Subject: Delivery robots for our hotel rental fleet

Hello,

We rent service machines to hotels and need 3,000 delivery robots a year, each with a charging dock. A robot takes orders from the kitchen or reception to the guest's door, riding the lifts by itself. It needs two closed compartments that open on their own, each only for its own guest. They must stay locked with the power off.

Each compartment carries 10 kg and takes a bag 300 mm wide, 250 mm deep and 240 mm high. Staff want to divide a compartment for small orders, and to wash out spills. Doors should open within 4 seconds and give way when something blocks them.

Corridors narrow to 700 mm, and the robot must be able to turn round there. It should be no taller than 1.2 m, so that people see over it. It meets carpet, polished stone, ramps of 1 in 12, lift gaps of 30 mm and thresholds of 10 mm, in both directions, and should reach 0.7 m/s. It must stop when it touches somebody. A stop button must work without software, and a power failure on a ramp must not let the robot run away.

We plan on an average draw of 55 W from a 48 V supply, 10 hours' work on a charge, and recharging within 8 hours. The robot finds its dock alone. The dock stands against a wall on at most 300 x 300 mm of floor, and takes our IEC 60320 C13 leads at 100 to 240 V.

Rented machines get shoved, and luggage trolleys scrape along them, so nothing should stick out that can catch. Robot and dock together may weigh 60 kg. Our technicians must be able to change the battery, a drive wheel or a door drive at the hotel with hand tools.

Regards,
Fleet purchasing

---

**1. What the corridor and the load ask**

I budget 55 kg for robot and dock and take 51 kg of it as the robot's mass. With 20 kg of goods that is 71 kg, or 697 N.
- A 1 in 12 ramp pulls back with 697 x 0.083 = 58 N.
- The upper half, taken as 20 kg plus 10 kg of goods, puts 150 N on each side upright if the rear ones carry nothing. I double this for bumps: 300 N.
- The front of the upper bay, taken as 16 kg, puts 80 N on each rail under it; doubled, 160 N.
- A guest may pull at a shut door with 100 N, at worst on one pin.

**2. Two bays stacked, and wheels in the middle**

Side by side, two 300 mm bays with 50 mm of structure at each side fill the 700 mm corridor. Stacked, the body is 459 mm wide, about 551 mm deep over the bumpers and 1,081 mm high.

The drive wheels sit on the middle line, 370 mm apart, so the body turns within a circle of about 600 mm. A driven axle near one end would sweep over 900 mm.

**3. Keeping grip over lift gaps**

Six wheels on a rigid base would leave the drive wheels hanging at a sill. So each drive wheel shares a rocking arm with a front castor. The wheel is 95 mm behind the pivot and the castor's swivel 85 mm before it. The tower stands on the two pivots and two rear castors. As the front castor swivels on its 22 mm trail, the tyre takes 40 to 53 % of the pivot's load, and a spring with 74 N of preload adds to that. I estimate 285 N on both tyres together when loaded, so the ramp needs a friction of 58 / 285 = 0.20, and more uphill, as weight shifts to the rear castors.

Each wheel is a bought hub motor with a 165 mm tyre. Its 8 N m give 8 / 0.0825 = 97 N, or 194 N for the pair against 58 N. At 560 degrees a second it runs 0.81 m/s. A steel cap with four M6 screws clamps the axle's flat against 15 N m peak.

**4. A low base with holes for everything that rolls**

The bottom plate lies 28 mm above the floor, to keep the battery low, and wheels and castors pass through it. Between the wheels 244 mm of width remain. With the full weight midway between pivots and rear castors, also 244 mm apart, 4 mm steel sees 697 x 244 / 4 / (244 x 4² / 6) = 65 MPa, and 131 MPa with bumps. At 3 mm it would be 232 MPa, just short of the yield of S235.

Shoved from behind, the tower rocks forward over the pivots, and only the soft bumper would meet the floor. So a skid, an aluminium bar of 60 x 8 mm, lies under the plate from its front edge back past the front posts, 20 mm above the floor. With the drive wheels at the foot of a ramp and the rear castors still on it, the front dips by 171 / 12 x 161 / 266 = 9 mm, which leaves 11 mm for a threshold of 10 mm. With the full weight on its front edge the plate alone would see about 250 MPa between the castors' openings, beyond its yield; with the bar I estimate 110 MPa.

Six posts carry a 3 mm steel deck. Flat aluminium bars, 25 x 12 mm, carry an aluminium shelf and roof above it. The side uprights stand over the tyres, so short outriggers lead their load inward to the posts.

**5. Flush doors that clear their own edges**

Nothing may catch, so the leaves wrap round the front corners and lie flush. A plain hinge at the door shaft fails: the leaf's rear edge lies 24 mm outboard of it, and would close the 2 mm gap to the side panel after about 5 degrees. A four-bar linkage moves each leaf out and then aside. The leaf comes forward by only about 50 mm.

An upright steel shaft carries a lower and an upper arm, 123 mm long. A follower at the foot and a link at the top set the leaf's angle. The worm motor turns at 10 rpm; gears of 18 and 30 teeth make that 36 degrees a second, so 78 degrees take 2.2 s. The leaf swings level, so on the ramp 1 kg needs only 9.81 x 0.083 x 0.123 = 0.1 N m, against 1.5 N m rated. Current is limited to 2 N m, or 2 / 0.123 = 16 N at the arm's pin. A clutch that slips at about 4 N m saves the worm from a guest's hand.

A sprung bolt, drawn by a solenoid, bites 5 mm into the follower's hook. It locks without power and holds 500 N.

**6. Bays that divide and wash**

Each bay is a moulded polypropylene tub with loose soft trays. A sheet divides it. The sheet's nose lies behind both leaves, so neither guest can pull it out.

**7. Seeing, touching and stopping**

A lidar looks through a slot above the base. A depth camera, two line sensors and two ultrasonic pairs cover the near field ahead. A ceiling camera and a lift radio sit in the head. Each soft bumper floats 1.5 mm before a contact strip. The strip needs 10 N. The two springs give 2.7 N each at rest and nearly 4 N by then, so it takes about 18 N, plus what bends the bumper.

The stop button opens two switches in series before the wheel drives. A 1.5 ohm resistor then lies across the motors and brakes them with their own current, also when power is lost.

**8. Ten hours, then home**

A new pack of 12 Ah would last 48 x 12 / 55 = 10.5 h, and fall short of 10 h once it had lost a twentieth of its capacity. So the pack holds 15 Ah, in 39 cells of 5 Ah: 48 x 15 / 55 = 13.1 h. The charger gives 3 A: 15 / 3 = 5 h plus the final taper. At 2 A it would be 7.5 h plus taper, too close to the 8 h.

Contacts on the robot's back would lie in reach of guests and trolleys. Plates under the tail ride over sprung contacts in the dock's flat foot and allow about 12 mm of error sideways. The dock makes them live only after it has sensed the robot.

**9. Cables**

Wheel leads have slack loops beside the arms. One braided trunk climbs behind the tubs to the door board, and branches are tied to slots in the sheet metal.

**Making, at 3,000 a year**
- Bottom plate, deck, shelf, roof: laser-cut and folded, so that tabs replace most separate brackets.
- Cheeks, hangers, leaf brackets: blanked on dies, as each robot takes several.
- Posts and bars: sawn, drilled, tapped.
- Panels: moulded ABS, 3 mm. Leaves end 110 mm before the wheel axis, where their sides still lean about 7 degrees and leave the mould.
- Bumpers: moulded TPU.
- Door shafts: turned and ground. Gears: sintered. Link pins: cold-headed.
- Bought: hub motors, castors, dampers, battery, charger, sensors, computers, door motors, locks, bearings.

**Assembly**
1. Fit rear castors, resistor, skid, contacts, battery runners and electronics to the bottom plate.
2. Add both wheel modules, then the front sensors.
3. Build each tier with its doors and tub; stack the tiers.
4. Fit rear panel, harnesses, roof and screen.
5. Fit base cover, side panels, upper back and head.
6. Slide in the battery; close lower back, bumpers and skirts.

**Service**
- Battery: out backward, after rear bumper, lower back and one stop. This is no quick swap.
- Drive wheel: its cap is undone from below through an opening in the plate. The tyre is too large for its own opening, so the wheel comes out sideways, after the side panel.
- Door drive: out sideways, after side panel and leaf.
- Side panel: off after skirt, head, rear bumper and both back panels, which makes these two jobs slow.

**Check against the brief**

The model that follows still lacks the changes named below. It is not released without those for touch, ramp, stairs, the view behind, leaf edges and spills, nor before the tests of tipping.
- Turning in 700 mm: met, about 600 mm. With the leaves open the robot itself is about 700 mm wide, so it must serve where there is more room. Do any guests' doors lie in such narrow places?
- Height: met, 1,081 mm.
- Mass: about 55 kg with dock by the model's volumes, which leaves 5 kg for the changes; to be tested on the scales.
- Bag: met. The tightest places leave 359 mm of width, about 300 mm of depth and about 255 mm of height.
- 10 kg a bay: to be tested.
- Doors: 2.2 s, met. Giving way: to be tested.
- Locked without power: met by the bolts, as 100 N on the follower's pin put 100 x 156 / 91 = 171 N on a bolt that holds 500 N. Missed by the leaves, which flex: I estimate 4 mm at the middle of the meeting edge under 20 N, so about 20 mm under 100 N, wide enough to reach in. Each edge needs a stiffening strip, which isn't in the model yet. How a guest proves which bay is his has to be worked out.
- Dividing: met, a 3 mm sheet leaves (359 - 3) / 2 = 178 mm on each side, and its wider nose about 165 mm at the mouth.
- Washing: met for spills that the loose trays catch, up to 0.3 litres each on a level floor. The tub itself can only be wiped. A larger spill, or one on a ramp, can run over its open front toward locks and door drives, so it needs a lip there.
- Speed: met, 0.81 m/s.
- Ramp: motor force met; grip to be tested.
- Carpet: to be tested, as its drag adds to the ramp's 58 N.
- 30 mm gaps: to be tested.
- 10 mm thresholds: missed in reverse, where I expect about 5 mm. Forward on polished stone they must be taken rolling. Twice the step needs twice the rear castor, 150 mm, which would hit the battery. May the robot always cross forward?
- Stopping on touch: missed at the sides and anywhere above the bumpers, which end 77 mm up, as no contact strip lies there; to be tested at the bumpers in front and behind. Capacitive foil behind skirts, panels and leaves, clear of the aerials, must also stop the wheels; how it is divided, wired and read has to be worked out, and its feel through clothes and false alarms are to be tested.
- Stop button: to be tested.
- Power failure on a ramp: missed, the robot rolls on at an estimated 0.3 m/s, as the resistor slows it but cannot hold it. Each drive wheel needs a brake with a hand release that springs shut without power and at the stop button, and holds twice the ramp's 58 x 0.0825 / 2 = 2.4 N m; what keeps it open must fit into the 55 W. Its place at the hub, whose axle stands still, has to be worked out; then it is to be tested.
- Average draw: to be tested. Computer, screen, lidar, depth camera, fans, bay lamps and light strip take up to 15 + 12 + 2 + 2 + 3 + 4 + 4 = 42 of the 55 W; the wheels' share has to be worked out.
- Running time: 13.1 h from a new pack drained fully, and still 10 h when it has lost 23 % of its capacity; to be tested.
- Recharging in 8 h: to be tested, 5 h plus taper with the robot asleep. Awake, it draws 42 / 48 = 0.9 A, and 15 / 2.1 = 7.1 h plus taper is too close, so screen and computer must switch off at the dock.
- Finding the dock and riding lifts: to be tested.
- Dock: met, 232 x 220 mm, which leaves 68 mm of width for the mains plug at its side; C14 inlet for 100 to 240 V.
- Nothing to catch: shut doors and panels are flush, but bumpers and skirts stand 6 mm proud; to be tested with trolleys.
- Changes on site with hand tools: to be tested.

Two more dangers remain. Stairs and the view behind are missed: nothing looks straight backward, and only the depth camera could see a stairwell ahead, so the map bars every stair with 1 m of floor before it. Drop sensors at both ends must look further ahead than the 0.81² / 2 = 0.33 m in which it stops at 1 m/s², yet pass 30 mm gaps, and an ultrasonic pair must look back; their places, openings and inputs on the drive board have to be worked out, and both are to be tested. Empty, it starts to rock at an estimated 38 N pushed from behind at 1 m height. The resistor's stop from full speed pulls with about 58 x 0.81 / 0.3 = 157 N if the tyres grip, and probably rocks it too; how hard resistor and new brakes may act together has to be worked out. After about 7 degrees the skid under the base's front edge meets the floor and catches it; what shove it then stands from each side has to be tested, and may call for ballast.

design.py (build123d, millimetres) builds the pieces and their assembly, and ends with product, the parts list, where each made piece names the folder of its shop programs. Its other words: bodies: what moves as one, the first standing still; joins: how the copies of a body hold; joints: a tree, each at 0 in the pose drawn; stops: copies that meet at the end of a range; loops: pins that close a linkage; couples: gears, screws, belts and cables; rolls: how it runs on the floor; springs: their two ends; order: each copy with the way it comes from, and how far; show: about six seconds of the product at work; along: threaded on before the wire is fixed; beside: lies by the product; carries: the load of its use; yearly: how many are made in a year; spec: the ratings, loads, sizes and flows of such a product; drives: what moves each axis; tools: tool points with their payload; harnesses: wires and cables with their ends, holds and runs, cut to length. Part 1 of 5:

FILE: design.py
"""Hotel delivery robot with two bays and four powered leaves, and its charging dock.

The front looks toward -y. The origin lies on the floor between the drive wheels. Body panels are drawn about that origin,
as they are cut from one skin. Left is the robot's own left, +x.
"""

import functools
import math

from build123d import *


# ---------------------------------------------------------------- skin
WALL = 3
SEAM = 0.8  # between fixed panels
GAP = 2  # round the leaves
DRAFT = 1
SCREEN_TILT = 30
SCREEN = Plane((0, -92, 1018), (1, 0, 0), Vector(0, 0, 1).rotate(Axis.X, SCREEN_TILT))
CROWN_W, CROWN_H = 370, 230
CROWN_FRONT, CROWN_BACK = (SCREEN.from_local_coords((0, s * CROWN_H / 2)) for s in (-1, 1))
RING = 32  # points round a section
# Sections, which tip forward toward the crown: front y and z, back y and z, half width, fullness in front and behind
HULL = [
    (-267.5, 15, 269.5, 15, 220, 3.3, 3.7),
    (-267.5, 120, 269.5, 120, 223.5, 3.3, 3.7),
    (-267, 232, 268, 232, 226, 3.3, 3.8),
    (-263, 400, 263, 400, 228, 3.3, 3.8),
    (-256, 564, 256, 564, 229.5, 3.4, 3.9),
    (-248, 700, 247, 700, 229.5, 3.4, 3.9),
    (-238, 815, 232, 835, 228, 3.4, 3.9),
    (-228, 880, 196, 945, 222, 3.4, 3.8),
    (-218, 920, 142, 1030, 214, 3.5, 3.7),
    (-210, 940, 98, 1064, 205, 3.7, 3.6),
    (-201, 953, 48, 1080, 195, 3.9, 3.7),
    (CROWN_FRONT.Y, CROWN_FRONT.Z, CROWN_BACK.Y, CROWN_BACK.Z, CROWN_W / 2, 4.2, 3.8),
]
# The hollow round the neck, from its tip to the middle of the back: shoulder, foot of the neck, top of the neck, brim
NECK = [
    ((238, -106, 925), (232, -106, 929), (231, -106, 937), (237, -106, 941)),
    ((222, -86, 907), (215, -80, 914), (212, -80, 935), (217, -86, 943)),
    ((225, -56, 871), (212, -44, 883), (206, -44, 946), (214, -54, 960)),
    ((227, -15, 848), (211, -5, 864), (202, -5, 962), (212, -15, 979)),
    ((227, 45, 845), (210, 42, 862), (200, 32, 977), (210, 26, 998)),
    ((224, 105, 845), (205, 92, 862), (193, 66, 990), (202, 62, 1013)),
    ((210, 162, 845), (187, 135, 863), (173, 93, 1002), (182, 94, 1026)),
    ((175, 204, 845), (152, 167, 864), (139, 110, 1010), (145, 115, 1034)),
    ((121, 225, 845), (105, 183, 865), (95, 119, 1014), (100, 124, 1038)),
    ((60, 231, 845), (52, 188, 865), (48, 122, 1016), (50, 128, 1040)),
    ((0, 232, 845), (0, 189, 865), (0, 123, 1016), (0, 129, 1040)),
]
SHOULDER_ROLL = (4, 20)  # out and down
LEAF_EDGE = -110  # rear edge of leaves, band and base cover
LEAF_BOTTOM, LEAF_KNEE, LEAF_TOP, LEAF_TOP_Y, KNEE_R = 232, 821, 927, -157, 100
HOOP_H, HOOP_X, HOOP_Z = 8, (22, 76, 115, 145, 170, 190, 203, 216), (40, 70, 240, 270)  # ribs inside the leaves, above their tier's plate
BEVEL_W, BEVEL_DEPTH, BEVEL_RUN_OUT = 15, 1.8, 45  # on the side shells, along the leaves
BAND_BOTTOM, BAND_TOP, BAND_FLARE = 553, 574, 0.9
BAND_GAP = 3  # to the leaves below and above; 10 kg in the upper bay lower the band by 1 mm
BAND_GATE = Vector(10, -255, BAND_BOTTOM - BAND_FLARE)
HEAD_SEAM = 45  # below the glass
BACK_HALF, BACK_SPLIT = 197, 555
SKIRT_BOTTOM, SKIRT_TOP, BUMPER_TOP, BUMPER_T = 25, 50, 77, 2.5
BEAD_HALF, BEAD_H, BEAD_T = 140, 8, 1.5  # along the front bumper's lower edge
DOCK_NOTCH, DOCK_NOTCH_TOP = (135, 120), 33  # in the rear bumper's lower edge: half widths below and above
BUMPER_STEPS = {-1: (120, 132, 155), 1: (178, 188, 210)}  # front and back: its end, and the foot and top of its step
LENS_SPAN, LENS_H = {-1: (135, 165), 1: (120, 224)}, 8  # from this x round to this y
SHELL_BOTTOM = 34  # behind bumpers and skirts
EDGE_PITCH, EDGE_H, EDGE_T, EDGE_PLAY, EDGE_LEAD_Y = 25, 8, 2, 1.5, 261  # two runs of contact strip behind each bumper
BUMPER_GAP = EDGE_T + EDGE_PLAY
FLOAT_PIN_D, FLOAT_PIN_L, FLOAT_WELL, FLOAT_HOLE, WELL_FLOOR = 5, 10, (14, 10), 16.5, 2.5  # a bumper floats on two shoulder screws
FLOAT_SPRING_D, FLOAT_SPRING_WIRE, FLOAT_SPRING_COILS, FLOAT_SPRING_FREE, FLOAT_SPRING_L = 7, 0.5, 3, 11, FLOAT_PIN_L - WELL_FLOOR
BUMPER_ENDS = {-1: (216.7, -135, -10), 1: (204.8, 193, 23)}  # the screws at a bumper's ends: x, y and the angle at which they look out
SLOT_END, SLOT_FLOOR, SLOT_LIP, SLOT_FALL = 62, 208, 4, 2.2  # the floor falls toward the front
LIDAR_Y, LIDAR_GAP = -165, 52
SCOOP_FLOOR, SCOOP_SIDE, SCOOP_SLANT, SCOOP_LEAN, SCOOP_R, BASE_R = 162, 146, 35, 15, 16, 6
LOW_WINDOW, LOW_WINDOW_SIZE, LOW_WINDOW_T = (66, -246, 180), (36, 11), 1
SONAR_X, SONAR_Z, SONAR_PITCH, SONAR_D = 111.5, 137, 27, 13
VISOR_Y, VISOR_BOTTOM, VISOR_HALVES = -208, 900, (68, 95)
DENT_FALL, DENT_FLARE, DENT_WALL = 55, 31, 2.6  # floor and sides of the dent under the visor
GLASS_W, GLASS_H, GLASS_T = 362, 222, 2
TOUCH_FILM, TOUCH_AT, TOUCH_SIZE = 0.3, (152, -25), (20, 28, 6)  # touch sensor and its controller on the back of the glass
SKYLIGHT_U, SKYLIGHT_SIZE = 148, (46, 16)
STOP_AT, STOP_DISH = (0, 117, 985), 52
VENT_X, VENT_Z = 135, (483, 745)
GRILLE_AT = (101, 932)
HATCH_Z, HATCH_SIZE, HATCH_R, HATCH_MAGNET_X, HATCH_NOTCH = 338, (92, 96), 30, 32, 4
COVER_SCREW_X, COVER_SCREW_Z, COVER_TAB_Y, COVER_FOOT_SCREWS = 174, (303, 530), 198, [(0, -14), (0, -26)]

# ---------------------------------------------------------------- chassis
PLATE_Z, PLATE_T = 28, 4
PLATE_TOP = PLATE_Z + PLATE_T
BUMPER_TAB_Y, BUMPER_SCREW_X, BASE_SCREW_X, BUMPER_SCREW_Z = 252, 78, 52, 52
EDGE_LEAD_Z, EDGE_LEAD_HOLE = BUMPER_SCREW_Z, 18  # a contact strip's lead goes in between its two runs, plug first
SKIRT_TAB_X, SKIRT_SCREW_Y, SKIRT_SCREW_Z, TAB_TOP = 209, 102, 41, 60
# The panels' feet bear on the plate's tabs. A side shell's cups lie under the skirt's wells, and a prop on the outer cheek keeps it off the tyre.
REST_PLAY, FOOT_CUP, FOOT_EAR, FOOT_HOLE, PROP_AT, PROP_D = 0.3, (18.6, 14.6), 21, 5.5, (-64, 168), (11, 8.6)
BACK_REST_W, BACK_REST_Z, BASE_REST_Z, BASE_REST_L, TONGUE_SIZE, TONGUE_L = 16, 39.5, 55, 50, (4.5, 1.6), 8
END_TAB_W, END_TAB_TOP = 14, 47.5
TRACK, TYRE_D, TYRE_W, RIM_D = 370, 165, 46, 128
AXLE_D, AXLE_FLAT, AXLE_REACH = 16, 7.2, 66
HUB_BEARING_Z = (-21, 10)
# Each swing arm is a rocker, with a drive wheel behind its pivot and a castor before it. The tower stands on both pivots and on the rear castors.
ARM_X, ARM_L, ARM_W, ARM_H, ARM_NOSE, ARM_TAIL, AXLE_DROP = 137, 95, 30, 24, 48, 24, 5.5
CARRIER_AT, CARRIER_PITCH = -28, (14, 24)
PIVOT_Z = TYRE_D / 2 + AXLE_DROP
SWING = 7  # degrees each way: 15 mm at the wheel, against the castors
CLAMP_PITCH, CAP_T = (14, 30), 8
BUSH_D, CROSS_PIN_D, CROSS_PIN_PLAY, CROSS_PIN_L, CROSS_PIN_TAP = 12, 10, 0.04, 32.2, 11
DAMPER_AT, DAMPER_L, DAMPER_PIN_D, DAMPER_SLOT, DAMPER_SLOT_R = 47, 92, 8, (27, 11), 5.3
SPRING_SEAT, SPRING_L, SPRING_FREE, SPRING_D, SPRING_WIRE, SPRING_COILS = 19, 56, 75, 27, 2.5, 7
SEAT_THREAD, SEAT_T, SEAT_SPIGOT = 20, 4, 5  # the lower spring seat screws on over the damper's eye, and sets the preload
BUFFER_D, BUFFER_L = 18, 31
BUMP_AT = Vector(0, 76, (ARM_H + BUFFER_D) / 2).rotate(Axis.X, SWING)
DROOP_AT = Vector(0, 55, -(ARM_H + BUFFER_D) / 2).rotate(Axis.X, -SWING)
CROSS_PINS = [(0, 0), (DAMPER_AT, DAMPER_L), (BUMP_AT.Y, BUMP_AT.Z), (DROOP_AT.Y, DROOP_AT.Z)]  # from the pivot
CHEEK_T, CHEEK_FOOT, CHEEK_SCREW_IN, CHEEK_SCREW_Y = 3, 24, 16, (-2, 57)
CHEEK_X = [ARM_X + s * (CROSS_PIN_L + CHEEK_T) / 2 for s in (-1, 1)]
CASTOR_D, CASTOR_W, CASTOR_H, CASTOR_TRAIL, CASTOR_PITCH, CASTOR_HUB, CASTOR_PAD = 75, 24, 100, 22, 48, 29, 66
CASTOR_ROOM, CASTOR_SHIFT = CASTOR_TRAIL + CASTOR_D / 2 + 2, 7  # the radius that a castor sweeps, and how far a front one moves fore and aft as its arm rocks
FRONT_CASTOR, REAR_CASTOR = Vector(112, -180), Vector(134, 149)  # the rear ones swivel clear of the dock's foot
BEAM_Y, BEAM_T, BEAM_W, BEAM_LEG, BEAM_PITCH = 180, 6, 46, 70, (96, 24)
POSTS, POST_W, POST_TAP = [(40, -92), (140, 228), (144, 48)], 20, 16
# The pack lies on two runners, and slides out over the castor beam once bumper, lower back and its stop are off.
BATTERY_SIZE, BATTERY_Y, FOAM_T = (132, 220, 93), 35, 4
RUNNER_X, RUNNER_L, RUNNER_PITCH = 45, 212, 160
PACK_STOP_W, PACK_STOP_H, PACK_STOP_SCREWS = 50, 30, [(-15, 0), (15, 0)]
BOX_T, BOX_TOP, BOX_SCREW_X, BOX_SCREW_Y = 2, 142, 86, (-45, 90)
BRIDGE_Y, BRIDGE_TOP, BRIDGE_SCREWS = -224, 155, [(-22, -239), (22, -239)]
SKID_SIZE, SKID_Y, SKID_SEAT, SKID_SCREWS = (60, 230, 8), -145, 4, [(x, y) for x in (-20, 20) for y in (-215, -45)]  # 20 mm above the floor
RESISTOR_Y, RESISTOR_SIZE, RESISTOR_FOOT, RESISTOR_PITCH = -175, (27, 65, 24), (48, 3.5), (37, 35)  # the brake resistor is cooled by the bottom plate
LIDAR_PITCH = 46
RANGER_AT, RANGER_SCREWS = (58, -234), [(0, 22.5), (0, 32)]
# The robot backs on for 15 mm after it senses the charger. It then stands 58 mm before the dock's upright, and the dock's foot ends 56 mm behind the castors' axes.
PAD_AT, PAD_SIZE, PAD_T, BLOCK_T = (48, 232), (54, 68), 1, 3
PAD_STUDS, PAD_TAG = [(-12, -14), (-12, 14)], Vector(-29, 8, 12)
BLOCK_SCREWS = [(0, 210), (0, 252)]
MARKER_SIZE, MARKER_Z = (16, 12, 4), BUMPER_TOP - LENS_H / 2
MARKER_AT, MARKER_SLANT = (153, -236), 34  # seat of a front corner lamp in the base cover; the rear ones sit on the posts

# ---------------------------------------------------------------- upper frame
DECK_TOP, TIER, SHELF_T, SHEET_T = 238, 338, 3, 2
LEVELS = [DECK_TOP + k * TIER for k in range(3)]  # top faces of deck, shelf and roof
POST_L = DECK_TOP - SHELF_T - PLATE_TOP
UPRIGHT_W, UPRIGHT_T, UPRIGHT_PITCH, UPRIGHT_TAP = 25, 12, 13, 14
SIDE_UPRIGHT, REAR_UPRIGHT, REAR_UPRIGHT_TOP = (192, 48), (50, 176), 822
OUTRIGGER_SPAN, OUTRIGGER_END, RAIL_L, RAIL_SCREWS = SIDE_UPRIGHT[0] - POSTS[2][0], 10, 123, (30, 117)
SHELF_RAIL_L, PEG_HOLE, PEG_DEPTH = 216, 6.5, 8  # the band's pegs sit in the ends of the shelf's rails
SHELF_FLANGE_Y, SHELF_FLANGE_W, SHELF_FLANGE_H = -238, 240, 18
PANEL_Y, PANEL_W, PANEL_SPAN = REAR_UPRIGHT[1] + UPRIGHT_T / 2, 168, (250, 795)
TAB_HOLE, TAB_RISE, TAIL_SCREW_Z = 13, 21, 810
SHELL_TAB, SHELL_CLIP, BACK_CLIP, LUG_T = (194, 150), (208, -6), (118, 228), 1.8  # side shells and upper back clip into tabs, by ball studs in grommets
SHELL_REST = (218, -90)  # a rib on the deck's edge keeps a side shell off the door gear
ROOF_LUGS, SPEAKER_TAB_Y, NECK_SCREW_X, NECK_SCREW_Z = [(190, -126), (180, -14)], 102, 153, 961
SPEAKER_Z, SPEAKER_PITCH = 944, 33
CAMERA_ROOT, CAMERA_LEAN, CAMERA_UP = -158, 58, 33.5
DISPLAY_SIZE, DISPLAY_PITCH, FRAME_DEPTH, FRAME_W, FRAME_SPAN = (228, 146, 20), (200, 124), 24.5, 280, (-85, 112)
GASKET_W, GASKET_T = 4.5, 3
HEAD_STUDS, HEAD_STOPS, FRAME_SCREW_X = [(128, -60), (128, 20)], [(128, -75), (128, 60)], 124
BALL_D, BALL_NECK, BALL_COLLAR, GROMMET_HOLE, GROMMET_LIP = 6, 4.5, 2, 9, 2  # the head snaps on, by four ball studs in grommets
GROMMET_L, CLIP_FLANGE = SHEET_T + 2 * GROMMET_LIP, 11
FRAME_FRONT, FRAME_BACK = (SCREEN.from_local_coords((0, u, -FRAME_DEPTH - SHEET_T / 2)) for u in FRAME_SPAN)
FRAME_SCREW_Y = (FRAME_FRONT.Y - 11, FRAME_BACK.Y + 11)
SKY_CAMERA_Z = 1038
AERIALS = [(-165, -60), (-165, -5), (165, -5)]
SWITCH_Y, SWITCH_Z, RELEASE_Z = 240, 322, 356
COMPUTER_Z, COMPUTER_SIZE, COMPUTER_PITCH = 455, (104, 130, 38), (44, 142)
LINER_HALF, LINER_BACK, LINER_FLOOR, LINER_TOP, LINER_R, LINER_DRAFT = 182.5, 160, 26, 322, 22, 0.55
LINER_RIMS = [(-254, -226), (-244, -192)]  # front of the floor and of the ceiling, by tier
LINER_SCREW_Z = [(310, 530), (640, 784)]
FOOT_D, FOOT_H, PILLAR_D = 15, 15, 7.1
LINER_SPRUE = (0, LINER_BACK + 12, 170)
LAMP_Y, LAMP_SIZE, LAMP_PLAY = -60, (220, 17, 15), 1.5  # the lamp reaches down through the liner's ceiling
TRAY_AT, TRAY_SIZE, TRAY_T, TRAY_R, TRAY_DRAFT = (83, -35), (152, 340, 8), 2, 20, 8  # each holds 0.3 litres
DIVIDER_T, DIVIDER_TOP, DIVIDER_PLAY, DIVIDER_TOE = 3, BAND_BOTTOM - DECK_TOP - 1, 0.4, 18
NOSE_SIZE, NOSE_Z, NOSE_TENON, NOSE_TENON_PITCH = (36, 240), 160, 20, 160
NOSE_PLACES = [(-247.5, 1.7), (-229, 4.7)]  # y and lean of a divider's front edge, by tier: its nose lies 2 mm behind the ribs of both leaves
GUIDE_BACK, GUIDE_CROWN, GUIDE_SCREWS = 20, 10.5, [(-6, 0), (6, 0)]  # from the ceiling's rim, and down to the end of its slot
FAN_PITCH, FAN_BOSS = 32, 7
FAN_SCREWS = [(s * FAN_PITCH / 2, s * FAN_PITCH / 2) for s in (1, -1)]
STANDOFF_L, TALL_STANDOFF_L, BOARD_T, BOARD_R, BOARD_MARGIN = 8, 12, 1.6, 3, 5
BOARDS = {"Power board": (130, 96), "Drive board": (130, 114), "Door board": (150, 100), "Head board": (120, 56), "End switch board": (34, 42), "Dock board": (80, 56)}

# ---------------------------------------------------------------- door linkage of a left leaf, heights from its tier's plate
SHAFT_AT, ARM_KNEE, ARM_PIN = Vector(202, -100), Vector(158, -102), Vector(116, -188)
FOLLOWER_AT, FOLLOWER_PIN, FOLLOWER_TAIL = Vector(155, -78), Vector(44, -188), 18
FOLLOWER_L = (FOLLOWER_PIN - FOLLOWER_AT).length
DOOR_SWING, FOLLOWER_SWING = 78, 63
LINK_T, LINK_Z, LINK_W, FOLLOWER_W = 4, (3, 295), 17, 15
FOLLOWER_WAY, ARM_OPEN = (FOLLOWER_PIN - FOLLOWER_AT).normalized(), (ARM_KNEE - SHAFT_AT).normalized().rotate(Axis.Z, DOOR_SWING)
SHUT_STOP = FOLLOWER_AT + FOLLOWER_WAY * 120 + FOLLOWER_WAY.rotate(Axis.Z, -90) * (FOLLOWER_W + PILLAR_D) / 2  # the pillar of a liner foot
OPEN_STOP = SHAFT_AT + ARM_OPEN * 25 + ARM_OPEN.rotate(Axis.Z, 90) * (LINK_W / 2 + SHELF_T)  # a tab of the plate
PIN_D, PIN_PLAY, PIN_GROOVE, CLIP_T, MAGNET_HOLE = 6, 0.06, 5, 0.7, 6.1
EYE_BORE, EYE_OD, EYE_L, EYE_FLANGE, EYE_T, EYE_CH = PIN_D, 8, 4, 12, 1, 0.5  # flanged plain bushes 6 x 8 x 4
PIN_GRIP, PIN_RIM, PIN_HEAD_H, PIN_SOCKET, PIN_THREAD, PIN_NECK = EYE_L + 0.3, 2, 2.5, (3, 2), (4, 5), (2.9, 1.1)
POST_SPIGOT, POST_TIGHT, POST_COLLAR, POST_SEAT = 8, 0.07, 11, LINK_Z[0] - EYE_T
# Lock: a sprung bolt stands in the follower's hook until its solenoid draws it. Places count along and across the shut follower.
LOCK_AT, LOCK_SIZE, LOCK_BASE_T, LOCK_SCREWS = Vector(86, -26), (38, 16, 14), 1, [(-8, -12), (-8, 12)]
BOLT_W, BOLT_H, BOLT_Z, BOLT_IN, BOLT_OUT, BOLT_STROKE = 6, 8, 6.5, 20, 8, 6.5
HOOK_W, HOOK_BITE, HOOK_PLAY, HOOK_RAMP = 10, 5, 0.3, 2
SHAFT_BODY, SHAFT_D, SHAFT_FLAT, SHAFT_FOOT, SHAFT_JOURNAL, SHAFT_GROOVE, SHAFT_CLIP_T, SHAFT_WASHER_T = 10, 8, 3.2, LINK_Z[0], 6, 7, 0.9, 1.5
SHAFT_PLAY, SHAFT_TAP, GEAR_BORE, PINION_BORE = 0.01, 8, SHAFT_D + 0.05, (6.05, 2.53)
ARM_TIGHT = 0.03  # both arms are pressed on, tight on round and flat, so that they stand in line without play
ARM_BORE = (SHAFT_D - SHAFT_PLAY - ARM_TIGHT, SHAFT_FLAT - ARM_TIGHT / 2)
# The top bearing sits in a bracket on the rail's outer face, so that a whole drive comes out sideways once the side shell is off.
# The bracket's tongue carries the head link, which guides the leaf's top as the follower does its foot.
HANGER_Z, HANGER_SCREW_Y, HANGER_SCREW_Z, TONGUE_R = 303, (27, 43), 13, 10
SHAFT_SHOULDER, SHAFT_TOP, TOP_SEAT, FOOT_SEAT = HANGER_Z - 1.6, HANGER_Z + 3, 12.03, 16.1  # both bearings are bonded in their seats
MODULE, WHEEL_TEETH, PINION_TEETH, GEAR_W, PINION_W = 1, 30, 18, 5, 10
# Slip clutch: with its washer screwed home on the shaft's foot, four disc springs in series give 1 mm and press the gear on the arm's friction disc with 970 N.
# It carries twice the motor's peak, and slips at 4 N m, before a hand on an open leaf strips the worm.
CLUTCH_D, LINING_T, DISCS, DISC_H, SHIM_T = 26, 1, 4, 1, 1
GEAR_Z = LINK_Z[0] + LINK_T + LINING_T
BEARING_Z = GEAR_Z + GEAR_W + DISCS * DISC_H + 2 * SHIM_T
CENTRES = MODULE * (WHEEL_TEETH + PINION_TEETH) / 2
CASE_H, CASE_W, CASE_MOUTH, CASE_SCREW_Y = BEARING_Z + 5, 31, 25, (41, 64)
CASE_PEGS, CASE_PEG_HOLE, CASE_PEG_PLAY, CASE_PEG_L = [(12, 32), (-12, 68)], 4, 0.1, 2
MOTOR_SCREWS = [(x, CENTRES + y) for x in (-9, 9) for y in (-8, 25)]
LEAF_SCREW_Z, LEAF_SLOT = 10.4, (6.4, 3.4)  # the slots set the gap between the leaves
BRACKET_X, BRACKET_W, BRACKET_SCREWS = 68, 116, (-44, 0, 44)  # a leaf's brackets reach to its meeting edge
BRACKET_REACHES = (58, 48, 22)  # from the pins to the leaf's bosses: at the deck, on both sides of the band, under the roof
HALL_BOARD_OUT, HALL_SCREW_Y, HALL_SCREW_X, HALL_BEYOND = 31, 7, 12, 10

# ---------------------------------------------------------------- dock, about the middle of its back on the floor
DOCK_PAD, DOCK_PADS = 3, [(x, y) for x in (-72, 72) for y in (-200, -20)]  # rubber feet
DOCK = Location((-542, 305, DOCK_PAD))
DOCK_W, DOCK_H, DOCK_D, DOCK_FOOT, DOCK_FOOT_H, DOCK_WALL = 232, 288, 92, 220, 17, 2.5
DOCK_FACE, DOCK_FACE_T = (220, 162, 182), 4  # width, height, middle
MASK_T, TARGET_X, TARGET_SIZE = 1, (-85, -30, 30, 85), (25, 120, 0.3)  # reflectors behind the face, by whose pattern the lidar finds the dock
DOCK_VENT_AT, DOCK_VENT_SIZE, DOCK_VENT_PITCH, DOCK_VENTS = (-15, 215), (14, 3), 7, 12
CONTACT_X, CONTACT_Y, CONTACT_ROOT, CONTACT_Z, CONTACT_T = 54, -170, -117, 7, 0.6
CONTACT_RAMP, CONTACT_RAMP_L = 30, 13.5  # the lead-in for the robot's pad: its angle and its run
DOCK_SCREWS = [(x, y) for x in (-92, 92) for y in (-198, -128)]
DOCK_LAMP_Z, DOCK_LAMP_HOLE = 273, 5.1
CHARGER_AT, CHARGER_SIZE, CHARGER_PITCH, DOCK_BOARD_AT = (71, 150), (74, 170, 42), (56, 120), (-48, 110)
INLET_AT, EARTH_AT = (CHARGER_SIZE[0] / 2, -55, CHARGER_SIZE[2] / 2), (50, 28)

# Sockets of bought units, in their own coordinates
BATTERY_SOCKET, LIDAR_SOCKET, RANGER_SOCKET, CAMERA_SOCKET, SKY_SOCKET, MOTOR_SOCKET = (-45, 110, 35), (0, 29, 22), (0, 4, 19), (45, 0, 10), (0, -10, 20), (0, 72, 12.5)
TOUCH_SOCKET, LOCK_SOCKET = (*TOUCH_AT, -GLASS_T - TOUCH_SIZE[2]), (-LOCK_SIZE[0], 0, 10)
LAMP_LEAD, STRIP_LEAD, MARKER_LEAD, RESISTOR_LEAD = (100, -LAMP_SIZE[1] / 2, 2), (30, 125.7, 1027), (MARKER_SIZE[0] / 2, 0, 2), (0, RESISTOR_SIZE[1] / 2, 13)
COMPUTER_SOCKETS = {"supply": ((0, -65, 18), (7.3, 7.3, 6)), "lidar": ((-36, -65, 16), (12.5, 5.2, 12)), "camera": ((-36, 65, 16), (12.5, 5.2, 12)),
                    "network": ((0, 65, 18), (12, 7, 13))}
DISPLAY_SOCKETS = {"supply": ((-30, 30, 0), (17.7, 6.1, 5)), "network": ((5, 25, 0), (12, 7, 13)), "sky": ((35, 35, 0), (6.6, 4.6, 3)),
                   "touch": ((50, -32, 0), (7.9, 4.6, 3)),
                   "aerial 1": ((-72, -15, 0), (3.4, 3.4, 1)), "aerial 2": ((-72, 15, 0), (3.4, 3.4, 1)), "aerial 3": ((72, 0, 0), (3.4, 3.4, 1))}

SIDES = {"left": 1, "right": -1}
TIERS = {"lower": 0, "upper": 1}
X, Y, Z = Vector(1, 0, 0), Vector(0, 1, 0), Vector(0, 0, 1)
ON = (Align.CENTER, Align.CENTER, Align.MIN)
UNDER = (Align.CENTER, Align.CENTER, Align.MAX)
FAR = 400

# Bars for cable ties, between two slots: the piece, the spot on its face, the cable's way, and the face's normal
TAIL = [Vector(116, LEVELS[2] - SHELF_T / 2), Vector(PANEL_Y + SHELF_T / 2, REAR_UPRIGHT_TOP + 6)]
TAIL_WAY, TAIL_MIDDLE = Plane.YZ.from_local_coords(TAIL[0] - TAIL[1]).normalized(), Plane.YZ.from_local_coords((TAIL[0] + TAIL[1]) / 2)
BOX_SIDE, BOX_END, PANEL_FACE = BATTERY_SIZE[0] / 2 + 2 * BOX_T, BATTERY_SIZE[1] / 2 + BOX_T + 1.5, PANEL_Y + SHEET_T
TIES = {
    **{f"{name} {hand}": (piece, (s * x, y, z), Vector(s * way.X, way.Y, way.Z), Vector(s * out.X, out.Y, out.Z)) for hand, s in SIDES.items()
       for name, piece, (x, y, z), way, out in [
        ("motor", "Battery box", (BOX_SIDE, 35, 124), Y, X),
        ("sensors", "Battery box", (BOX_SIDE, -58, 120), Z, X),
        ("flank", "Battery box", (BOX_SIDE, 0, 60), Y, X),
        ("tail", "Battery box", (BOX_SIDE, 100, 85), Y, X),
        ("bridge top", "Sensor bridge", (62, -145, BRIDGE_TOP - SHEET_T), Y, -Z),
        ("bridge", "Sensor bridge", (62, BRIDGE_Y, 130), X, Y),
        ("lower back", "Deck", (125, 182, LEVELS[0]), X, Z),
        ("lower side", "Deck", (184, 112, LEVELS[0]), Y, Z),
        ("upper back", "Shelf", (125, 182, LEVELS[1]), X, Z),
        ("upper side", "Shelf", (184, 112, LEVELS[1]), Y, Z),
        ("edge high", "Rear panel", (73, PANEL_FACE, 630), Z, Y),
        ("edge middle", "Rear panel", (73, PANEL_FACE, 500), Z, Y),
        ("edge low", "Rear panel", (73, PANEL_FACE, 356), Z, Y)]},
    **{name: ("Rear panel", (x, PANEL_FACE, z), Z, Y)
       for name, x, z in (("trunk low", -26, 270), ("trunk high", -26, 570), ("supply", 0, 270), ("lidar", 26, 290), ("camera low", 26, 610), ("network low", 0, 610))},
    **{name: ("Roof", TAIL_MIDDLE + X * x + TAIL_WAY.cross(X) * SHELF_T / 2, TAIL_WAY, TAIL_WAY.cross(X))
       for name, x in (("head trunk", -40), ("network high", 0), ("camera high", 40))},
    **{name: ("Roof", (80, y, LEVELS[2]), Y, Z) for name, y in (("roof", 45), ("camera front", -95))},
    "pack": ("Battery box", (BATTERY_SOCKET[0], BATTERY_Y + BOX_END, BOX_TOP + 14), Z, Y),
    "rear bumper": ("Battery box", (-BOX_SIDE, 128, 118), Z, -X),
    "charge": ("Battery box", (BOX_SIDE, 128, 118), Z, X),
    "dock back": ("Dock chassis", DOCK.position + (0, -SHEET_T, 200), Z, -Y),
    "dock floor": ("Dock chassis", DOCK.position + (0, -55, SHEET_T), X, Z),
    "bumper top": ("Sensor bridge", (39, -145, BRIDGE_TOP - SHEET_T), Y, -Z),
    "switches": ("Switch bracket", (26, SWITCH_Y - SHEET_T, 264), Z, -Y),
    "lamp low": ("Shelf", (LAMP_LEAD[0], 138, LEVELS[1] - SHELF_T), Y, -Z),
    "bumper": ("Sensor bridge", (0, BRIDGE_Y, 105), Z, Y),
    "brake": ("Battery box", (-16, BATTERY_Y - BOX_END, 122), Z, -Y),
}


# ================================================================ shared features
def both(points):
    """Each point on the left, then on the right."""
    return [(s * p[0], *p[1:]) for s in (1, -1) for p in map(tuple, points)]


def grid(across, along):
    return [(x * across / 2, y * along / 2) for x in (-1, 1) for y in (-1, 1)]


def facing(point, way):
    """A place whose z looks along way, and whose x is level."""
    way = Vector(way)
    return Plane(Vector(point), X if abs(way.Z) > 0.99 else Z.cross(way), way).location


def slope(degrees):
    return math.tan(math.radians(degrees))


def bore(places, d, depth=12):
    """Round holes that reach depth to each side of their places."""
    with Locations(*places):
        Cylinder(d / 2, 2 * depth, mode=Mode.SUBTRACT)


def taper(place, d, length, draft=DRAFT):
    return Solid.make_cone(d / 2, d / 2 + length * slope(draft), length, Plane(place))


def boss(place, d=7, pilot=2.85, length=60):
    """A cored boss for a thread-forming screw, from its seat out to the wall."""
    return taper(place, d, length, 0.6).cut(taper(place, pilot, length, -0.6))


def well(place, d=13):
    """The body of a sunk seat for an M4 screw that goes in from outside."""
    return taper(place, d, 60)


def sink_wells(places, d=8.6, hole=4.5):
    add([taper(p * Pos(0, 0, WELL_FLOOR), d, 60) for p in places], mode=Mode.SUBTRACT)
    bore(places, hole)


def rib(start, end, way):
    """A drafted rib whose crest runs from start to end and whose root lies along way."""
    start, run = Vector(start), Vector(end) - Vector(start)
    side = run.cross(way).normalized()
    return Solid.extrude(Face(Wire.make_polygon([start - side * 0.7, start + side * 0.7, start + way * 30 + side * 1.1, start + way * 30 - side * 1.1])), run)


def lug(place):
    """A drafted tongue from a screw's seat out to the left wall."""
    seat, way = place.position, Plane(place).z_dir
    sections = [[seat + X * x + way.cross(X) * s * (8 + x * slope(3)) + way * z for s, z in ((-1, low), (1, low), (1, high), (-1, high))] for x in (-7, 50)
                for low, high in [((12 - x) * slope(0.55), LUG_T + x * slope(0.55))]]
    return Solid.make_loft([Wire.make_polygon(points) for points in sections], ruled=True)


def prism(plane, points, start, end):
    return Solid.extrude(plane.offset(start) * Face(Wire.make_polygon(points)), plane.z_dir * (end - start))


def oval(angle, fullness):
    c, s = math.cos(math.radians(angle)), math.sin(math.radians(angle))
    r = (abs(c) ** fullness + abs(s) ** fullness) ** (-1 / fullness)
    return r * c, r * s


def oval_points(half, front, back, fullness, count):
    spots = [oval(a, fullness[0 < a < 180]) for a in (360 * k / count - 90 for k in range(count))]
    return [Vector(half * u, v * (back if v > 0 else front)) for u, v in spots]


def plan(half, front, back, fullness=(3.2, 3.6)):
    """The robot's plan in arcs, for plates."""
    p = oval_points(half, front, back, fullness, 40)
    return Face(Wire([Edge.make_three_point_arc(p[k - 1], p[k], p[k + 1]) for k in range(0, 40, 2)]))


def glass_outline(grow=0):
    points = oval_points(GLASS_W / 2 + grow, GLASS_H / 2 + grow, GLASS_H / 2 + grow, HULL[-1][5:], RING)
    return Face(Wire([Edge.make_spline(points, periodic=True)]))


def bent(points, t, radius=None):
    """The section of a sheet whose middle runs through points."""
    radius = radius or (t if t < 3 else 4)
    p = [Vector(q) for q in points]
    ways = [(b - a).normalized() for a, b in zip(p, p[1:])]
    edges, tips = [], []
    for shift in (t / 2, -t / 2):
        last = first = p[0] + Z.cross(ways[0]) * shift
        for corner, a, b in zip(p[1:], ways, ways[1:]):
            turn, back = math.copysign(1, a.cross(b).Z), (radius + t / 2) * slope(a.get_angle(b) / 2)
            centre = corner - a * back + Z.cross(a) * turn * (radius + t / 2)
            start, end = corner - a * back + Z.cross(a) * shift, corner + b * back + Z.cross(b) * shift
            edges += [Edge.make_line(last, start), Edge.make_three_point_arc(start, centre + (corner - centre).normalized() * (start - centre).length, end)]
            last = end
        tips.append((first, p[-1] + Z.cross(ways[-1]) * shift))
        edges.append(Edge.make_line(last, tips[-1][1]))
    return Face(Wire(edges + [Edge.make_line(a, b) for a, b in zip(*tips)]))


def strip(plane, points, t, width, radius=None):
    """A bent strip, half of its width to each side of the plane."""
    return Solid.extrude(plane.offset(-width / 2) * bent(points, t, radius), plane.z_dir * width)


def fold_tabs(t, spots, way, width, tip, root=None):
    """Tabs folded from a plate's edge, with reliefs. Their outer faces stand at spots, look outward along way and end at height tip."""
    root = root or 2 * t + 4
    for spot in map(Vector, spots):
        out = way * math.copysign(1, spot.dot(way))
        plane = Plane(spot, out, out.cross(Z))
        add(prism(plane, [(-root, -1), (120, -1), (120, t + 1), (-root, t + 1)], -width / 2 - t, width / 2 + t), mode=Mode.SUBTRACT)
        add(strip(plane, [(-root, t / 2), (-t / 2, t / 2), (-t / 2, tip)], t, width))


# ================================================================ the skin
def eased(rows, step):
    """More rows, on fair curves through the given ones."""
    gaps = [math.dist(a[:5], b[:5]) for a, b in zip(rows, rows[1:])]
    rates = [[(v - u) / h for u, v in zip(a, b)] for a, b, h in zip(rows, rows[1:], gaps)]
    slopes = [rates[0], *([(p * k + q * h) / (h + k) for p, q in zip(a, b)] for a, b, h, k in zip(rates, rates[1:], gaps, gaps[1:]))]
    slopes.append([2 * r - s for r, s in zip(rates[-1], slopes[-1])])
    out = []
    for a, b, p, q, h in zip(rows, rows[1:], slopes, slopes[1:], gaps):
        count = max(2, round(h / step))
        for t in (i / count for i in range(count)):
            out.append([(1 + 2 * t) * (1 - t) ** 2 * u + t * (1 - t) ** 2 * h * m + t * t * (3 - 2 * t) * v + t * t * (t - 1) * h * n for u, v, m, n in zip(a, b, p, q)])
    return out + [rows[-1]]


@functools.cache
def hull(inset=0):
    """The tower, or what lies inset under its surface."""
    rings = [[Vector(p.X, (y0 + y1 + p.Y * (y1 - y0)) / 2, (z0 + z1 + p.Y * (z1 - z0)) / 2) for p in oval_points(half, 1, 1, fullness, RING)]
             for y0, z0, y1, z1, half, *fullness in eased(HULL, 110)]
    sections = []
    for i, points in enumerate(rings):
        below, above, moved = rings[max(i - 1, 0)], rings[min(i + 1, len(rings) - 1)], []
        for k, p in enumerate(points):
            rise = sum(((b - a).normalized() for a, b in ((below[k], p), (p, above[k])) if a != b), Vector())
            q = p - (points[(k + 1) % RING] - points[k - 1]).cross(rise).normalized() * inset
            if i == 0:
                q = Vector(q.X, q.Y, p.Z)
            if i == len(rings) - 1:
                q -= SCREEN.z_dir * ((q - SCREEN.origin).dot(SCREEN.z_dir) + 0.8 * inset)
            moved.append(q)
        sections.append(Wire([Edge.make_spline(moved, periodic=True, parameters=list(range(RING + 1)))]))
    return Solid.make_loft(sections)


def neck_sections(depth):
    rows = [[Vector(p) for p in r] for r in NECK] + [[Vector(-x, y, z) for x, y, z in r] for r in NECK[-2::-1]]
    rows = [[r[0] + Vector(r[0].X, max(r[0].Y, 0)).normalized() * SHOULDER_ROLL[0] - Z * SHOULDER_ROLL[1], *r] for r in rows]
    out = []
    for i, r in enumerate(rows):
        run, moved = [b - a for a, b in zip(rows[max(i - 1, 0)], rows[min(i + 1, len(rows) - 1)])], []
        for k, p in enumerate(r):
            m, n = (run[k].cross(r[j + 1] - r[j]).normalized() for j in (max(k - 1, 0), min(k, 3)))
            moved.append(p - (m + n) * (depth / (1 + m.dot(n))))
        out.append([Vector(p.X, r[0].Y - depth, p.Z) for p in moved] if i in (0, len(rows) - 1) else moved)
    return out


@functools.cache
def neck_hollow(depth=0):
    sections = []
    for low, a, b, c, d in neck_sections(depth):
        high, away = d + (d - c).normalized() * 14, Vector(a.X, max(a.Y, 0), 0).normalized() * 40
        start, end = b + (a - b) * 0.4, b + (c - b) * 0.1
        sections.append(Wire([Edge.make_bezier(low, a, start), Edge.make_bezier(start, b, end), Edge.make_line(end, c), Edge.make_line(c, high),
                              Edge.make_bezier(high, high + away, low + away, low)]))
    return Solid.make_loft(sections)


@functools.cache
def skin(inset=0):
    return hull(inset).cut(neck_hollow(inset))


def head_seam(u, lift=0):
    p = SCREEN.from_local_coords((0, u, lift - HEAD_SEAM))
    return p.Y, p.Z


def mirrored(piece):
    with BuildPart() as other:
        add(piece)
        mirror(about=Plane.YZ, mode=Mode.REPLACE)
    return other.part


SHELL_SEATS = [facing(p, Y) for z in LEVELS[:2] for p in both([(*SHELL_TAB, z + TAB_HOLE)])] + [Pos(p) for spot in ROOF_LUGS for p in both([(*spot, LEVELS[2])])]
BACK_SEATS = both([(NECK_SCREW_X, SPEAKER_TAB_Y, NECK_SCREW_Z)])
COVER_SEATS = [facing((s * COVER_SCREW_X, COVER_TAB_Y, z), Y) for z in COVER_SCREW_Z for s in (1, -1)]
HEAD_SEATS = [SCREEN.location * Pos(x, y, GROMMET_LIP + BALL_COLLAR - FRAME_DEPTH) for x, y in both(HEAD_STUDS)]
CLIPS = [*(facing((s * SHELL_CLIP[0], SHELL_CLIP[1], z + TAB_HOLE), X * s) for z in LEVELS[:2] for s in (1, -1)),
         *(facing(p, Y) for p in both([(*BACK_CLIP, LEVELS[1] + TAB_HOLE)]))]
CLIP_PLATES, CLIP_PANELS = 2 * ["Deck-1"] + 4 * ["Shelf-1"], 2 * ["Left shell-1", "Right shell-1"] + 2 * ["Upper back-1"]
CLIP_SEATS = [p * Pos(0, 0, (GROMMET_L - SHELF_T) / 2 + BALL_COLLAR) for p in CLIPS]
BASE_SEATS = [facing(p, -Y) for p in both([(BASE_SCREW_X, -BUMPER_TAB_Y, BUMPER_SCREW_Z)])]
BUMPER_SEATS = {end: [facing(p, Y * end) for p in both([(BUMPER_SCREW_X, end * BUMPER_TAB_Y, BUMPER_SCREW_Z)])] for end in (-1, 1)}
FLOAT_SEATS = {end: [p * Pos(0, 0, FLOAT_SPRING_L) for p in BUMPER_SEATS[end]] for end in (-1, 1)}
END_SEATS = {end: [facing(p, way) for p, way in zip(both([(x, y, SKIRT_SCREW_Z)]), both([X.rotate(Axis.Z, angle)]))] for end, (x, y, angle) in BUMPER_ENDS.items()}
SKIRT_SEATS = {s: [facing((s * SKIRT_TAB_X, y, SKIRT_SCREW_Z), X * s) for y in (-SKIRT_SCREW_Y, SKIRT_SCREW_Y)] for s in (1, -1)}
SKIRT_WELLS = {s: [p * Pos(0, 0, WELL_FLOOR) for p in SKIRT_SEATS[s]] for s in (1, -1)}
SLOT = Plane((0, SLOT_END, SLOT_FLOOR), X, Z.rotate(Axis.X, SLOT_FALL))
SCOOP_WALL = Plane(facing(LOW_WINDOW, (-Y).rotate(Axis.X, -SCOOP_LEAN).rotate(Axis.Z, SCOOP_SLANT)))
LOW_WINDOWS = [facing(p, way) for p, way in zip(both([LOW_WINDOW]), both([SCOOP_WALL.z_dir]))]
MARKERS = {-1: [facing(p, way) for p, way in zip(both([(*MARKER_AT, MARKER_Z)]), both([Y.rotate(Axis.Z, MARKER_SLANT)]))],
           1: [facing(p, Y) for p in both([(POSTS[1][0], POSTS[1][1] + POST_W / 2, MARKER_Z)])]}
SHELL_EDGE = [head_seam(-100, -SEAM), (LEAF_EDGE + GAP / 2, LEAF_KNEE), (LEAF_EDGE + GAP / 2, LEAF_BOTTOM)]


def tab_notch(end, grow=0):
    """The tabs for a bumper's ends reach out under the panels here."""
    start, top = BUMPER_ENDS[end][1] - END_TAB_W / 2 - 4 - grow, END_TAB_TOP + 1 + grow
    return prism(Plane.YZ, [(start, 0), (FAR, 0), (FAR, top), (start, top)], -FAR, FAR)


def shell_bevel(more=0):
    """What the bevel takes off the left shell's front edge. It runs out under the head."""
    edge = Wire.make_polygon([*SHELL_EDGE[:2], (SHELL_EDGE[2][0], LEAF_BOTTOM - 8)], close=False)
    edge, sections = Plane.YZ * edge.fillet_2d(KNEE_R, edge.vertices().sort_by_distance(SHELL_EDGE[1])[:1]), []
    for p, way in ((edge @ (k / 28), edge % (k / 28)) for k in range(29)):
        back, fade = way.cross(X) * math.copysign(1, way.Z), max(0, 1.1 - (SHELL_EDGE[0][1] - p.Z) / BEVEL_RUN_OUT) ** 2
        a, b = (max(hull().find_intersection_points(Axis(p + back * u, X)), key=lambda hit: hit[0].X)[0] - X * (BEVEL_DEPTH * (1 - fade - u / BEVEL_W) + more)
                for u in (-2, BEVEL_W + 5))
        sections.append(Wire.make_polygon([a, b, a + X * 12]))
    return Solid.make_loft(sections)


@functools.cache
def make_left_shell(drilled=True):
    front, sill = LEAF_EDGE + GAP / 2, SLOT_FLOOR - SLOT_LIP - 0.5
    outline = [(front, SHELL_BOTTOM), (FAR, SHELL_BOTTOM), head_seam(FAR, -SEAM), *SHELL_EDGE,
               (SLOT_END, LEAF_BOTTOM + 2), (SLOT_END, sill), (front, sill - (SLOT_END - front) * slope(SLOT_FALL))]
    lugs = [lug(p) for p in SHELL_SEATS[::2]]
    prop = boss(facing((CHEEK_X[1] + CHEEK_T / 2 + REST_PLAY, *PROP_AT), X), *PROP_D, 70)
    rest = rib((*SHELL_REST, LEAF_BOTTOM + 1.5), (*SHELL_REST, DECK_TOP + 1.5), X)
    holds = [*map(boss, CLIP_SEATS[:4:2]), *(well(p, FOOT_CUP[0]) for p in SKIRT_SEATS[1]), prop, rest]
    ribs = [rib((x, y, z0), (x + lean, y, z1), X) for x, y in ((218, 22), (215, 100)) for z0, z1, lean in ((270, 560, 1), (610, 820, 0))]
    with BuildPart() as shell:
        with BuildSketch(Plane.YZ.offset(100)) as side:
            Polygon(*outline, align=None)
            fillet(side.vertices().sort_by_distance((front, LEAF_KNEE))[0], KNEE_R)
            fillet(side.vertices().sort_by_distance((SLOT_END, SLOT_FLOOR))[:2], 4)
            with Locations(*both([(SKIRT_SCREW_Y, SKIRT_SCREW_Z)])):
                Circle(FOOT_EAR / 2)
        extrude(amount=FAR)
        add(prism(Plane.XY, [(0, 0), (BACK_HALF + SEAM, 0), (BACK_HALF + SEAM, 2 * FAR), (0, 2 * FAR)], 0, 4 * FAR).cut(*lugs), mode=Mode.SUBTRACT)
        add(skin(), mode=Mode.INTERSECT)
        add(skin(WALL).cut(*lugs, *holds, *ribs), mode=Mode.SUBTRACT)
        add([shell_bevel(), tab_notch(1)], mode=Mode.SUBTRACT)
        if drilled:
            bore(SHELL_SEATS[::2], 4.5, 3)
        sink_wells(SKIRT_SEATS[1], FOOT_CUP[1], FOOT_HOLE)
    return shell.part


def make_right_shell():
    return mirrored(make_left_shell())


def fan_ducts(z):
    places = [facing(p, Y) for p in both([(VENT_X, LINER_BACK + FAN_BOSS + 11, z)])]
    return [taper(p, 39, 90, 0.5).cut(taper(p, 36.4, 90, -0.5)) for p in places]


def pierce_vents(z, y=235, d=4):
    spots = [Vector(r, 0).rotate(Axis.Z, 360 * k / n) for r, n in ((0, 1), (7.5, 6), (15, 12)) for k in range(n)]
    bore([facing((x + p.X, y, z + p.Y), Y) for x in (VENT_X, -VENT_X) for p in spots], d, 30)


def make_upper_back():
    dish = facing(STOP_AT, Y)
    bosses = [boss(facing(p, Y)) for p in BACK_SEATS] + [boss(p) for p in CLIP_SEATS[4:]]
    with BuildPart() as back:
        with BuildSketch(Plane.YZ):
            Polygon((SEAM, BACK_SPLIT + SEAM), (FAR, BACK_SPLIT + SEAM), (FAR, 3 * FAR), (SEAM, 3 * FAR), align=None)
        extrude(amount=BACK_HALF, both=True)
        split(bisect_by=SCREEN.offset(-HEAD_SEAM - SEAM), keep=Keep.BOTTOM)
        add(skin(), mode=Mode.INTERSECT)
        add(skin(WALL).cut(*bosses, *fan_ducts(VENT_Z[1]), taper(dish * Pos(0, 0, -WALL), STOP_DISH - 4, 40, 12)), mode=Mode.SUBTRACT)
        add(taper(dish, STOP_DISH - 8, 40, 12), mode=Mode.SUBTRACT)
        bore([dish], 16.2)  # IEC 60947-5-1 panel hole, 16 mm
        bore([facing(STRIP_LEAD, Y)], 10, 6)  # behind the light strip
        pierce_vents(VENT_Z[1])
        bore([facing((x + 9 * (i - 3.5), 150, z + 9 * (k - 3.5)), Y) for x, z in both([GRILLE_AT]) for i in range(8) for k in range(8) if (i % 7 or k % 7)], 3, 36)
    return back.part


def hatch_collar():
    """It reaches in to the switch bracket, so that the open hatch bares nothing but the switches."""
    with BuildPart() as collar:
        for grow, draft, mode in ((2.3, -0.55, Mode.ADD), (1, 0.55, Mode.SUBTRACT)):
            with BuildSketch(facing((0, SWITCH_Y + 1, HATCH_Z + HATCH_NOTCH / 2), Y)):
                RectangleRounded(HATCH_SIZE[0] + 2 * grow, HATCH_SIZE[1] + HATCH_NOTCH + 2 * grow, HATCH_R + grow)
            extrude(amount=40, taper=draft, mode=mode)
    return collar.part


def behind_bumper(end):
    """Openings for the bumper's wells, for the contact strip's lead, and for the light of the corner lenses."""
    bore(FLOAT_SEATS[end], FLOAT_HOLE)
    bore([facing((0, end * EDGE_LEAD_Y, EDGE_LEAD_Z), Y)], EDGE_LEAD_HOLE)
    with BuildSketch(*[facing(p.position, Y) for p in MARKERS[end]]) as slots:
        SlotOverall(10, LENS_H - 2)
    extrude(slots.sketch, 25, both=True, mode=Mode.SUBTRACT)

def make_lower_back():
    with BuildPart() as back:
        with BuildSketch(Plane.YZ):
            Polygon((0, SHELL_BOTTOM), (FAR, SHELL_BOTTOM), (FAR, BACK_SPLIT), (0, BACK_SPLIT), align=None)
        extrude(amount=BACK_HALF, both=True)
        add(hull(), mode=Mode.INTERSECT)
        ribs = [rib((x, y0, z0), (x, y1, z1), Y) for x in (-75, 75) for y0, z0, y1, z1 in ((259, 90, 257, 225), (257, 250, 246, 545))]
        ribs += [rib(*((x + s * BACK_REST_W / 2, BUMPER_TAB_Y + REST_PLAY, BACK_REST_Z) for s in (-1, 1)), Y) for x in (-BUMPER_SCREW_X, BUMPER_SCREW_X)]
        add(hull(WALL).cut(*map(well, COVER_SEATS), *fan_ducts(VENT_Z[0]), *ribs, hatch_collar()), mode=Mode.SUBTRACT)
        sink_wells(COVER_SEATS)
        pierce_vents(VENT_Z[0])
        behind_bumper(1)
        with BuildSketch(facing((0, 200, HATCH_Z), Y)):
            RectangleRounded(HATCH_SIZE[0] + SEAM, HATCH_SIZE[1] + SEAM, HATCH_R + SEAM / 2)
            with Locations((0, HATCH_SIZE[1] / 2)):  # finger notch
                SlotOverall(22, 2 * HATCH_NOTCH)
        extrude(amount=100, mode=Mode.SUBTRACT)
    return back.part


def make_hatch():
    seats = [facing(p, Y) for p in both([(HATCH_MAGNET_X, SWITCH_Y + 0.2, HATCH_Z)])]
    with BuildPart() as hatch:
        with BuildSketch(facing((0, 200, HATCH_Z), Y)):
            RectangleRounded(*HATCH_SIZE, HATCH_R)
        extrude(amount=100)
        add(hull(), mode=Mode.INTERSECT)
        add(hull(WALL).cut(*[boss(p, 8.6, 4.6) for p in seats]), mode=Mode.SUBTRACT)
        bore(seats, 6.1, 2.8)  # magnet pockets
    return hatch.part


def head_zone(lift=0):
    """All that lies above the head's seam."""
    return Solid.make_box(2 * FAR, 2 * FAR, FAR, Plane((-FAR, -FAR, LEAF_TOP + GAP / 2 + lift))).split(SCREEN.offset(lift - HEAD_SEAM))


def skylight(grow):
    with BuildPart() as plug:
        with BuildSketch(SCREEN), Locations((0, SKYLIGHT_U)):
            SlotOverall(SKYLIGHT_SIZE[0] + 2 * grow, SKYLIGHT_SIZE[1] + 2 * grow)
        extrude(amount=-40)
    return plug.part


def touch_outline(grow):
    """The touch sensor over the display, and its tail out to the controller."""
    with BuildSketch() as film:
        RectangleRounded(DISPLAY_SIZE[0] + 2 * grow, DISPLAY_SIZE[1] + 2 * grow, 2 + grow)
        with Locations((TOUCH_AT[0] / 2, TOUCH_AT[1])):
            RectangleRounded(TOUCH_AT[0] + TOUCH_SIZE[0] + 2 * grow, TOUCH_SIZE[1] + 2 * grow, 2 + grow)
    return film.sketch


def make_head_shell():
    """Four posts stand on the screen frame, so that a hand on the head loads neither grommets nor display."""
    ledge = GLASS_T + 0.1
    stops = [SCREEN.location * Pos(x, y, -FRAME_DEPTH) for x, y in both(HEAD_STOPS)]
    with BuildPart() as head:
        add(hull())
        add(head_zone(), mode=Mode.INTERSECT)
        add(hull(WALL).split(SCREEN.offset(-ledge - WALL), Keep.BOTTOM).cut(*map(boss, HEAD_SEATS + stops)), mode=Mode.SUBTRACT)
        extrude(SCREEN.offset(-ledge) * glass_outline(1), 5, SCREEN.z_dir, mode=Mode.SUBTRACT)
        with BuildSketch(SCREEN):
            add(touch_outline(1))
        extrude(amount=-10, mode=Mode.SUBTRACT)
        add(skylight(0.2).cut(hull(WALL / 2)), mode=Mode.SUBTRACT)
        add(skylight(-3), mode=Mode.SUBTRACT)
    return head.part


def make_skylight():
    with BuildPart() as window:
        add(skylight(0))
        add(hull(), mode=Mode.INTERSECT)
        add(hull(WALL / 2 - 0.1), mode=Mode.SUBTRACT)
    return window.part


def make_glass():
    with BuildPart() as glass:
        extrude(glass_outline(), GLASS_T, -Z)
        extrude(touch_outline(0), GLASS_T + TOUCH_FILM, -Z)
        add(Pos(TOUCH_SOCKET) * case(*TOUCH_SIZE, 2))
        socket(TOUCH_SOCKET, Z, *DISPLAY_SOCKETS["touch"][1])
    return glass.part


def make_display_gasket():
    """Foam on the display's steel bezel, squeezed to the 2.2 mm between display and touch sensor. It keeps dust out."""
    with BuildPart() as gasket:
        with BuildSketch():
            RectangleRounded(*DISPLAY_SIZE[:2], 2)
            RectangleRounded(DISPLAY_SIZE[0] - 2 * GASKET_W, DISPLAY_SIZE[1] - 2 * GASKET_W, 1, mode=Mode.SUBTRACT)
        extrude(amount=GASKET_T)
    return gasket.part


def make_light_strip():
    """Light strip, bonded under the brim."""
    sections = [Wire.make_polygon([c + (d - c) * 0.08, c + (d - c) * 0.86, e + (f - e) * 0.8, e + (f - e) * 0.12])
                for (*_, c, d), (*_, e, f) in zip(neck_sections(-0.1), neck_sections(-3))]
    with BuildPart() as light:
        add(Solid.make_loft(sections))
        split(bisect_by=Plane.XZ.offset(18), keep=Keep.BOTTOM)
    return light.part


def visor_scoop(grow):
    """The dent in the upper leaves through which the depth camera looks down. It sees the floor from 0.45 m before the bumper."""
    (low, high), room = VISOR_HALVES, Solid.make_box(FAR, 40, FAR, Plane((-FAR / 2, VISOR_Y - 40, LEAF_TOP + 40 - FAR)))
    corner, side = Vector(low, VISOR_Y, VISOR_BOTTOM), Vector(VISOR_BOTTOM - LEAF_TOP, 0, high - low).normalized() - Y * slope(DENT_FLARE)
    for point, normal in ((corner, Z.rotate(Axis.X, DENT_FALL)), *zip(both([corner]), both([side]))):
        room = room.split(Plane(point, z_dir=normal).offset(-grow))
    return room


def bracket_places(tier, side):
    """Where a leaf's foot bracket and head bracket lie. The head bracket is turned over."""
    low, high = (LEVELS[tier] + z + LINK_T + EYE_T for z in LINK_Z)
    return Pos(side * BRACKET_X, ARM_PIN.Y, low), Pos(side * BRACKET_X, ARM_PIN.Y, high + SHEET_T) * Rot(0, 180, 0)


def leaf_seats(tier, side):
    return [place * facing((x, -reach, LEAF_SCREW_Z), -Y) for place, reach in zip(bracket_places(tier, side), BRACKET_REACHES[tier:]) for x in BRACKET_SCREWS]


def hoops(tier):
    """Level ribs round a leaf's corner, which run out into its side. They hold its rear edge in."""
    skins = [hull(WALL + HOOP_H)] * (len(HOOP_X) - 1) + [hull(WALL / 2)]
    crests = [[min((p for p, _ in inside.find_intersection_points(Axis((x, 0, LEVELS[tier] + z), Y))), key=lambda p: p.Y) for x, inside in zip(HOOP_X, skins)] for z in HOOP_Z]
    return [rib(start, end, -Y) for crest in crests for start, end in zip(crest, crest[1:])]


@functools.cache
def make_lower_left_leaf():
    bosses = [boss(p, 6, 2.35) for p in leaf_seats(0, 1)]
    ribs = [rib((x, y, 285), (x, y + lean, 520), -Y) for x, y, lean in ((12, -256, 7), (84, -253, 7), (155, -233, 6))]
    edge, top = LEAF_EDGE - GAP / 2, BAND_BOTTOM - BAND_GAP
    with BuildPart() as leaf:
        with BuildSketch(Plane.YZ.offset(GAP / 2)):
            Polygon((-FAR, LEAF_BOTTOM), (edge, LEAF_BOTTOM), (edge, top), (-FAR, top), align=None)
        extrude(amount=FAR)
        add(hull(), mode=Mode.INTERSECT)
        add(hull(WALL).cut(*bosses, *ribs, *hoops(0)), mode=Mode.SUBTRACT)
    return leaf.part


def make_lower_right_leaf():
    return mirrored(make_lower_left_leaf())


@functools.cache
def make_upper_left_leaf():
    bosses = [boss(p, 6, 2.35) for p in leaf_seats(1, 1)]
    ribs = [rib((x, y, 630), (x, y + lean, 850), -Y) for x, y, lean in ((12, -243, 18), (84, -241, 18), (155, -223, 17))]
    edge, bottom, top = LEAF_EDGE - GAP / 2, BAND_TOP + BAND_GAP, LEAF_TOP - GAP / 2
    with BuildPart() as leaf:
        with BuildSketch(Plane.YZ.offset(GAP / 2)) as side:
            Polygon((-FAR, bottom), (edge, bottom), (edge, LEAF_KNEE - 0.5), (LEAF_TOP_Y - GAP / 2, top), (-FAR, top), align=None)
            fillet(side.vertices().sort_by_distance((edge, LEAF_KNEE))[0], KNEE_R - GAP)
        extrude(amount=FAR)
        add(hull().cut(visor_scoop(0)), mode=Mode.INTERSECT)
        add(hull(WALL).cut(*bosses, *ribs, *hoops(1), visor_scoop(DENT_WALL).split(Plane.XZ.offset(1 - VISOR_Y))), mode=Mode.SUBTRACT)
    return leaf.part


def make_upper_right_leaf():
    return mirrored(make_upper_left_leaf())


BAND_SEATS = [facing(p, -Y) for p in both([(70, SHELF_FLANGE_Y, BAND_BOTTOM + 9)])]
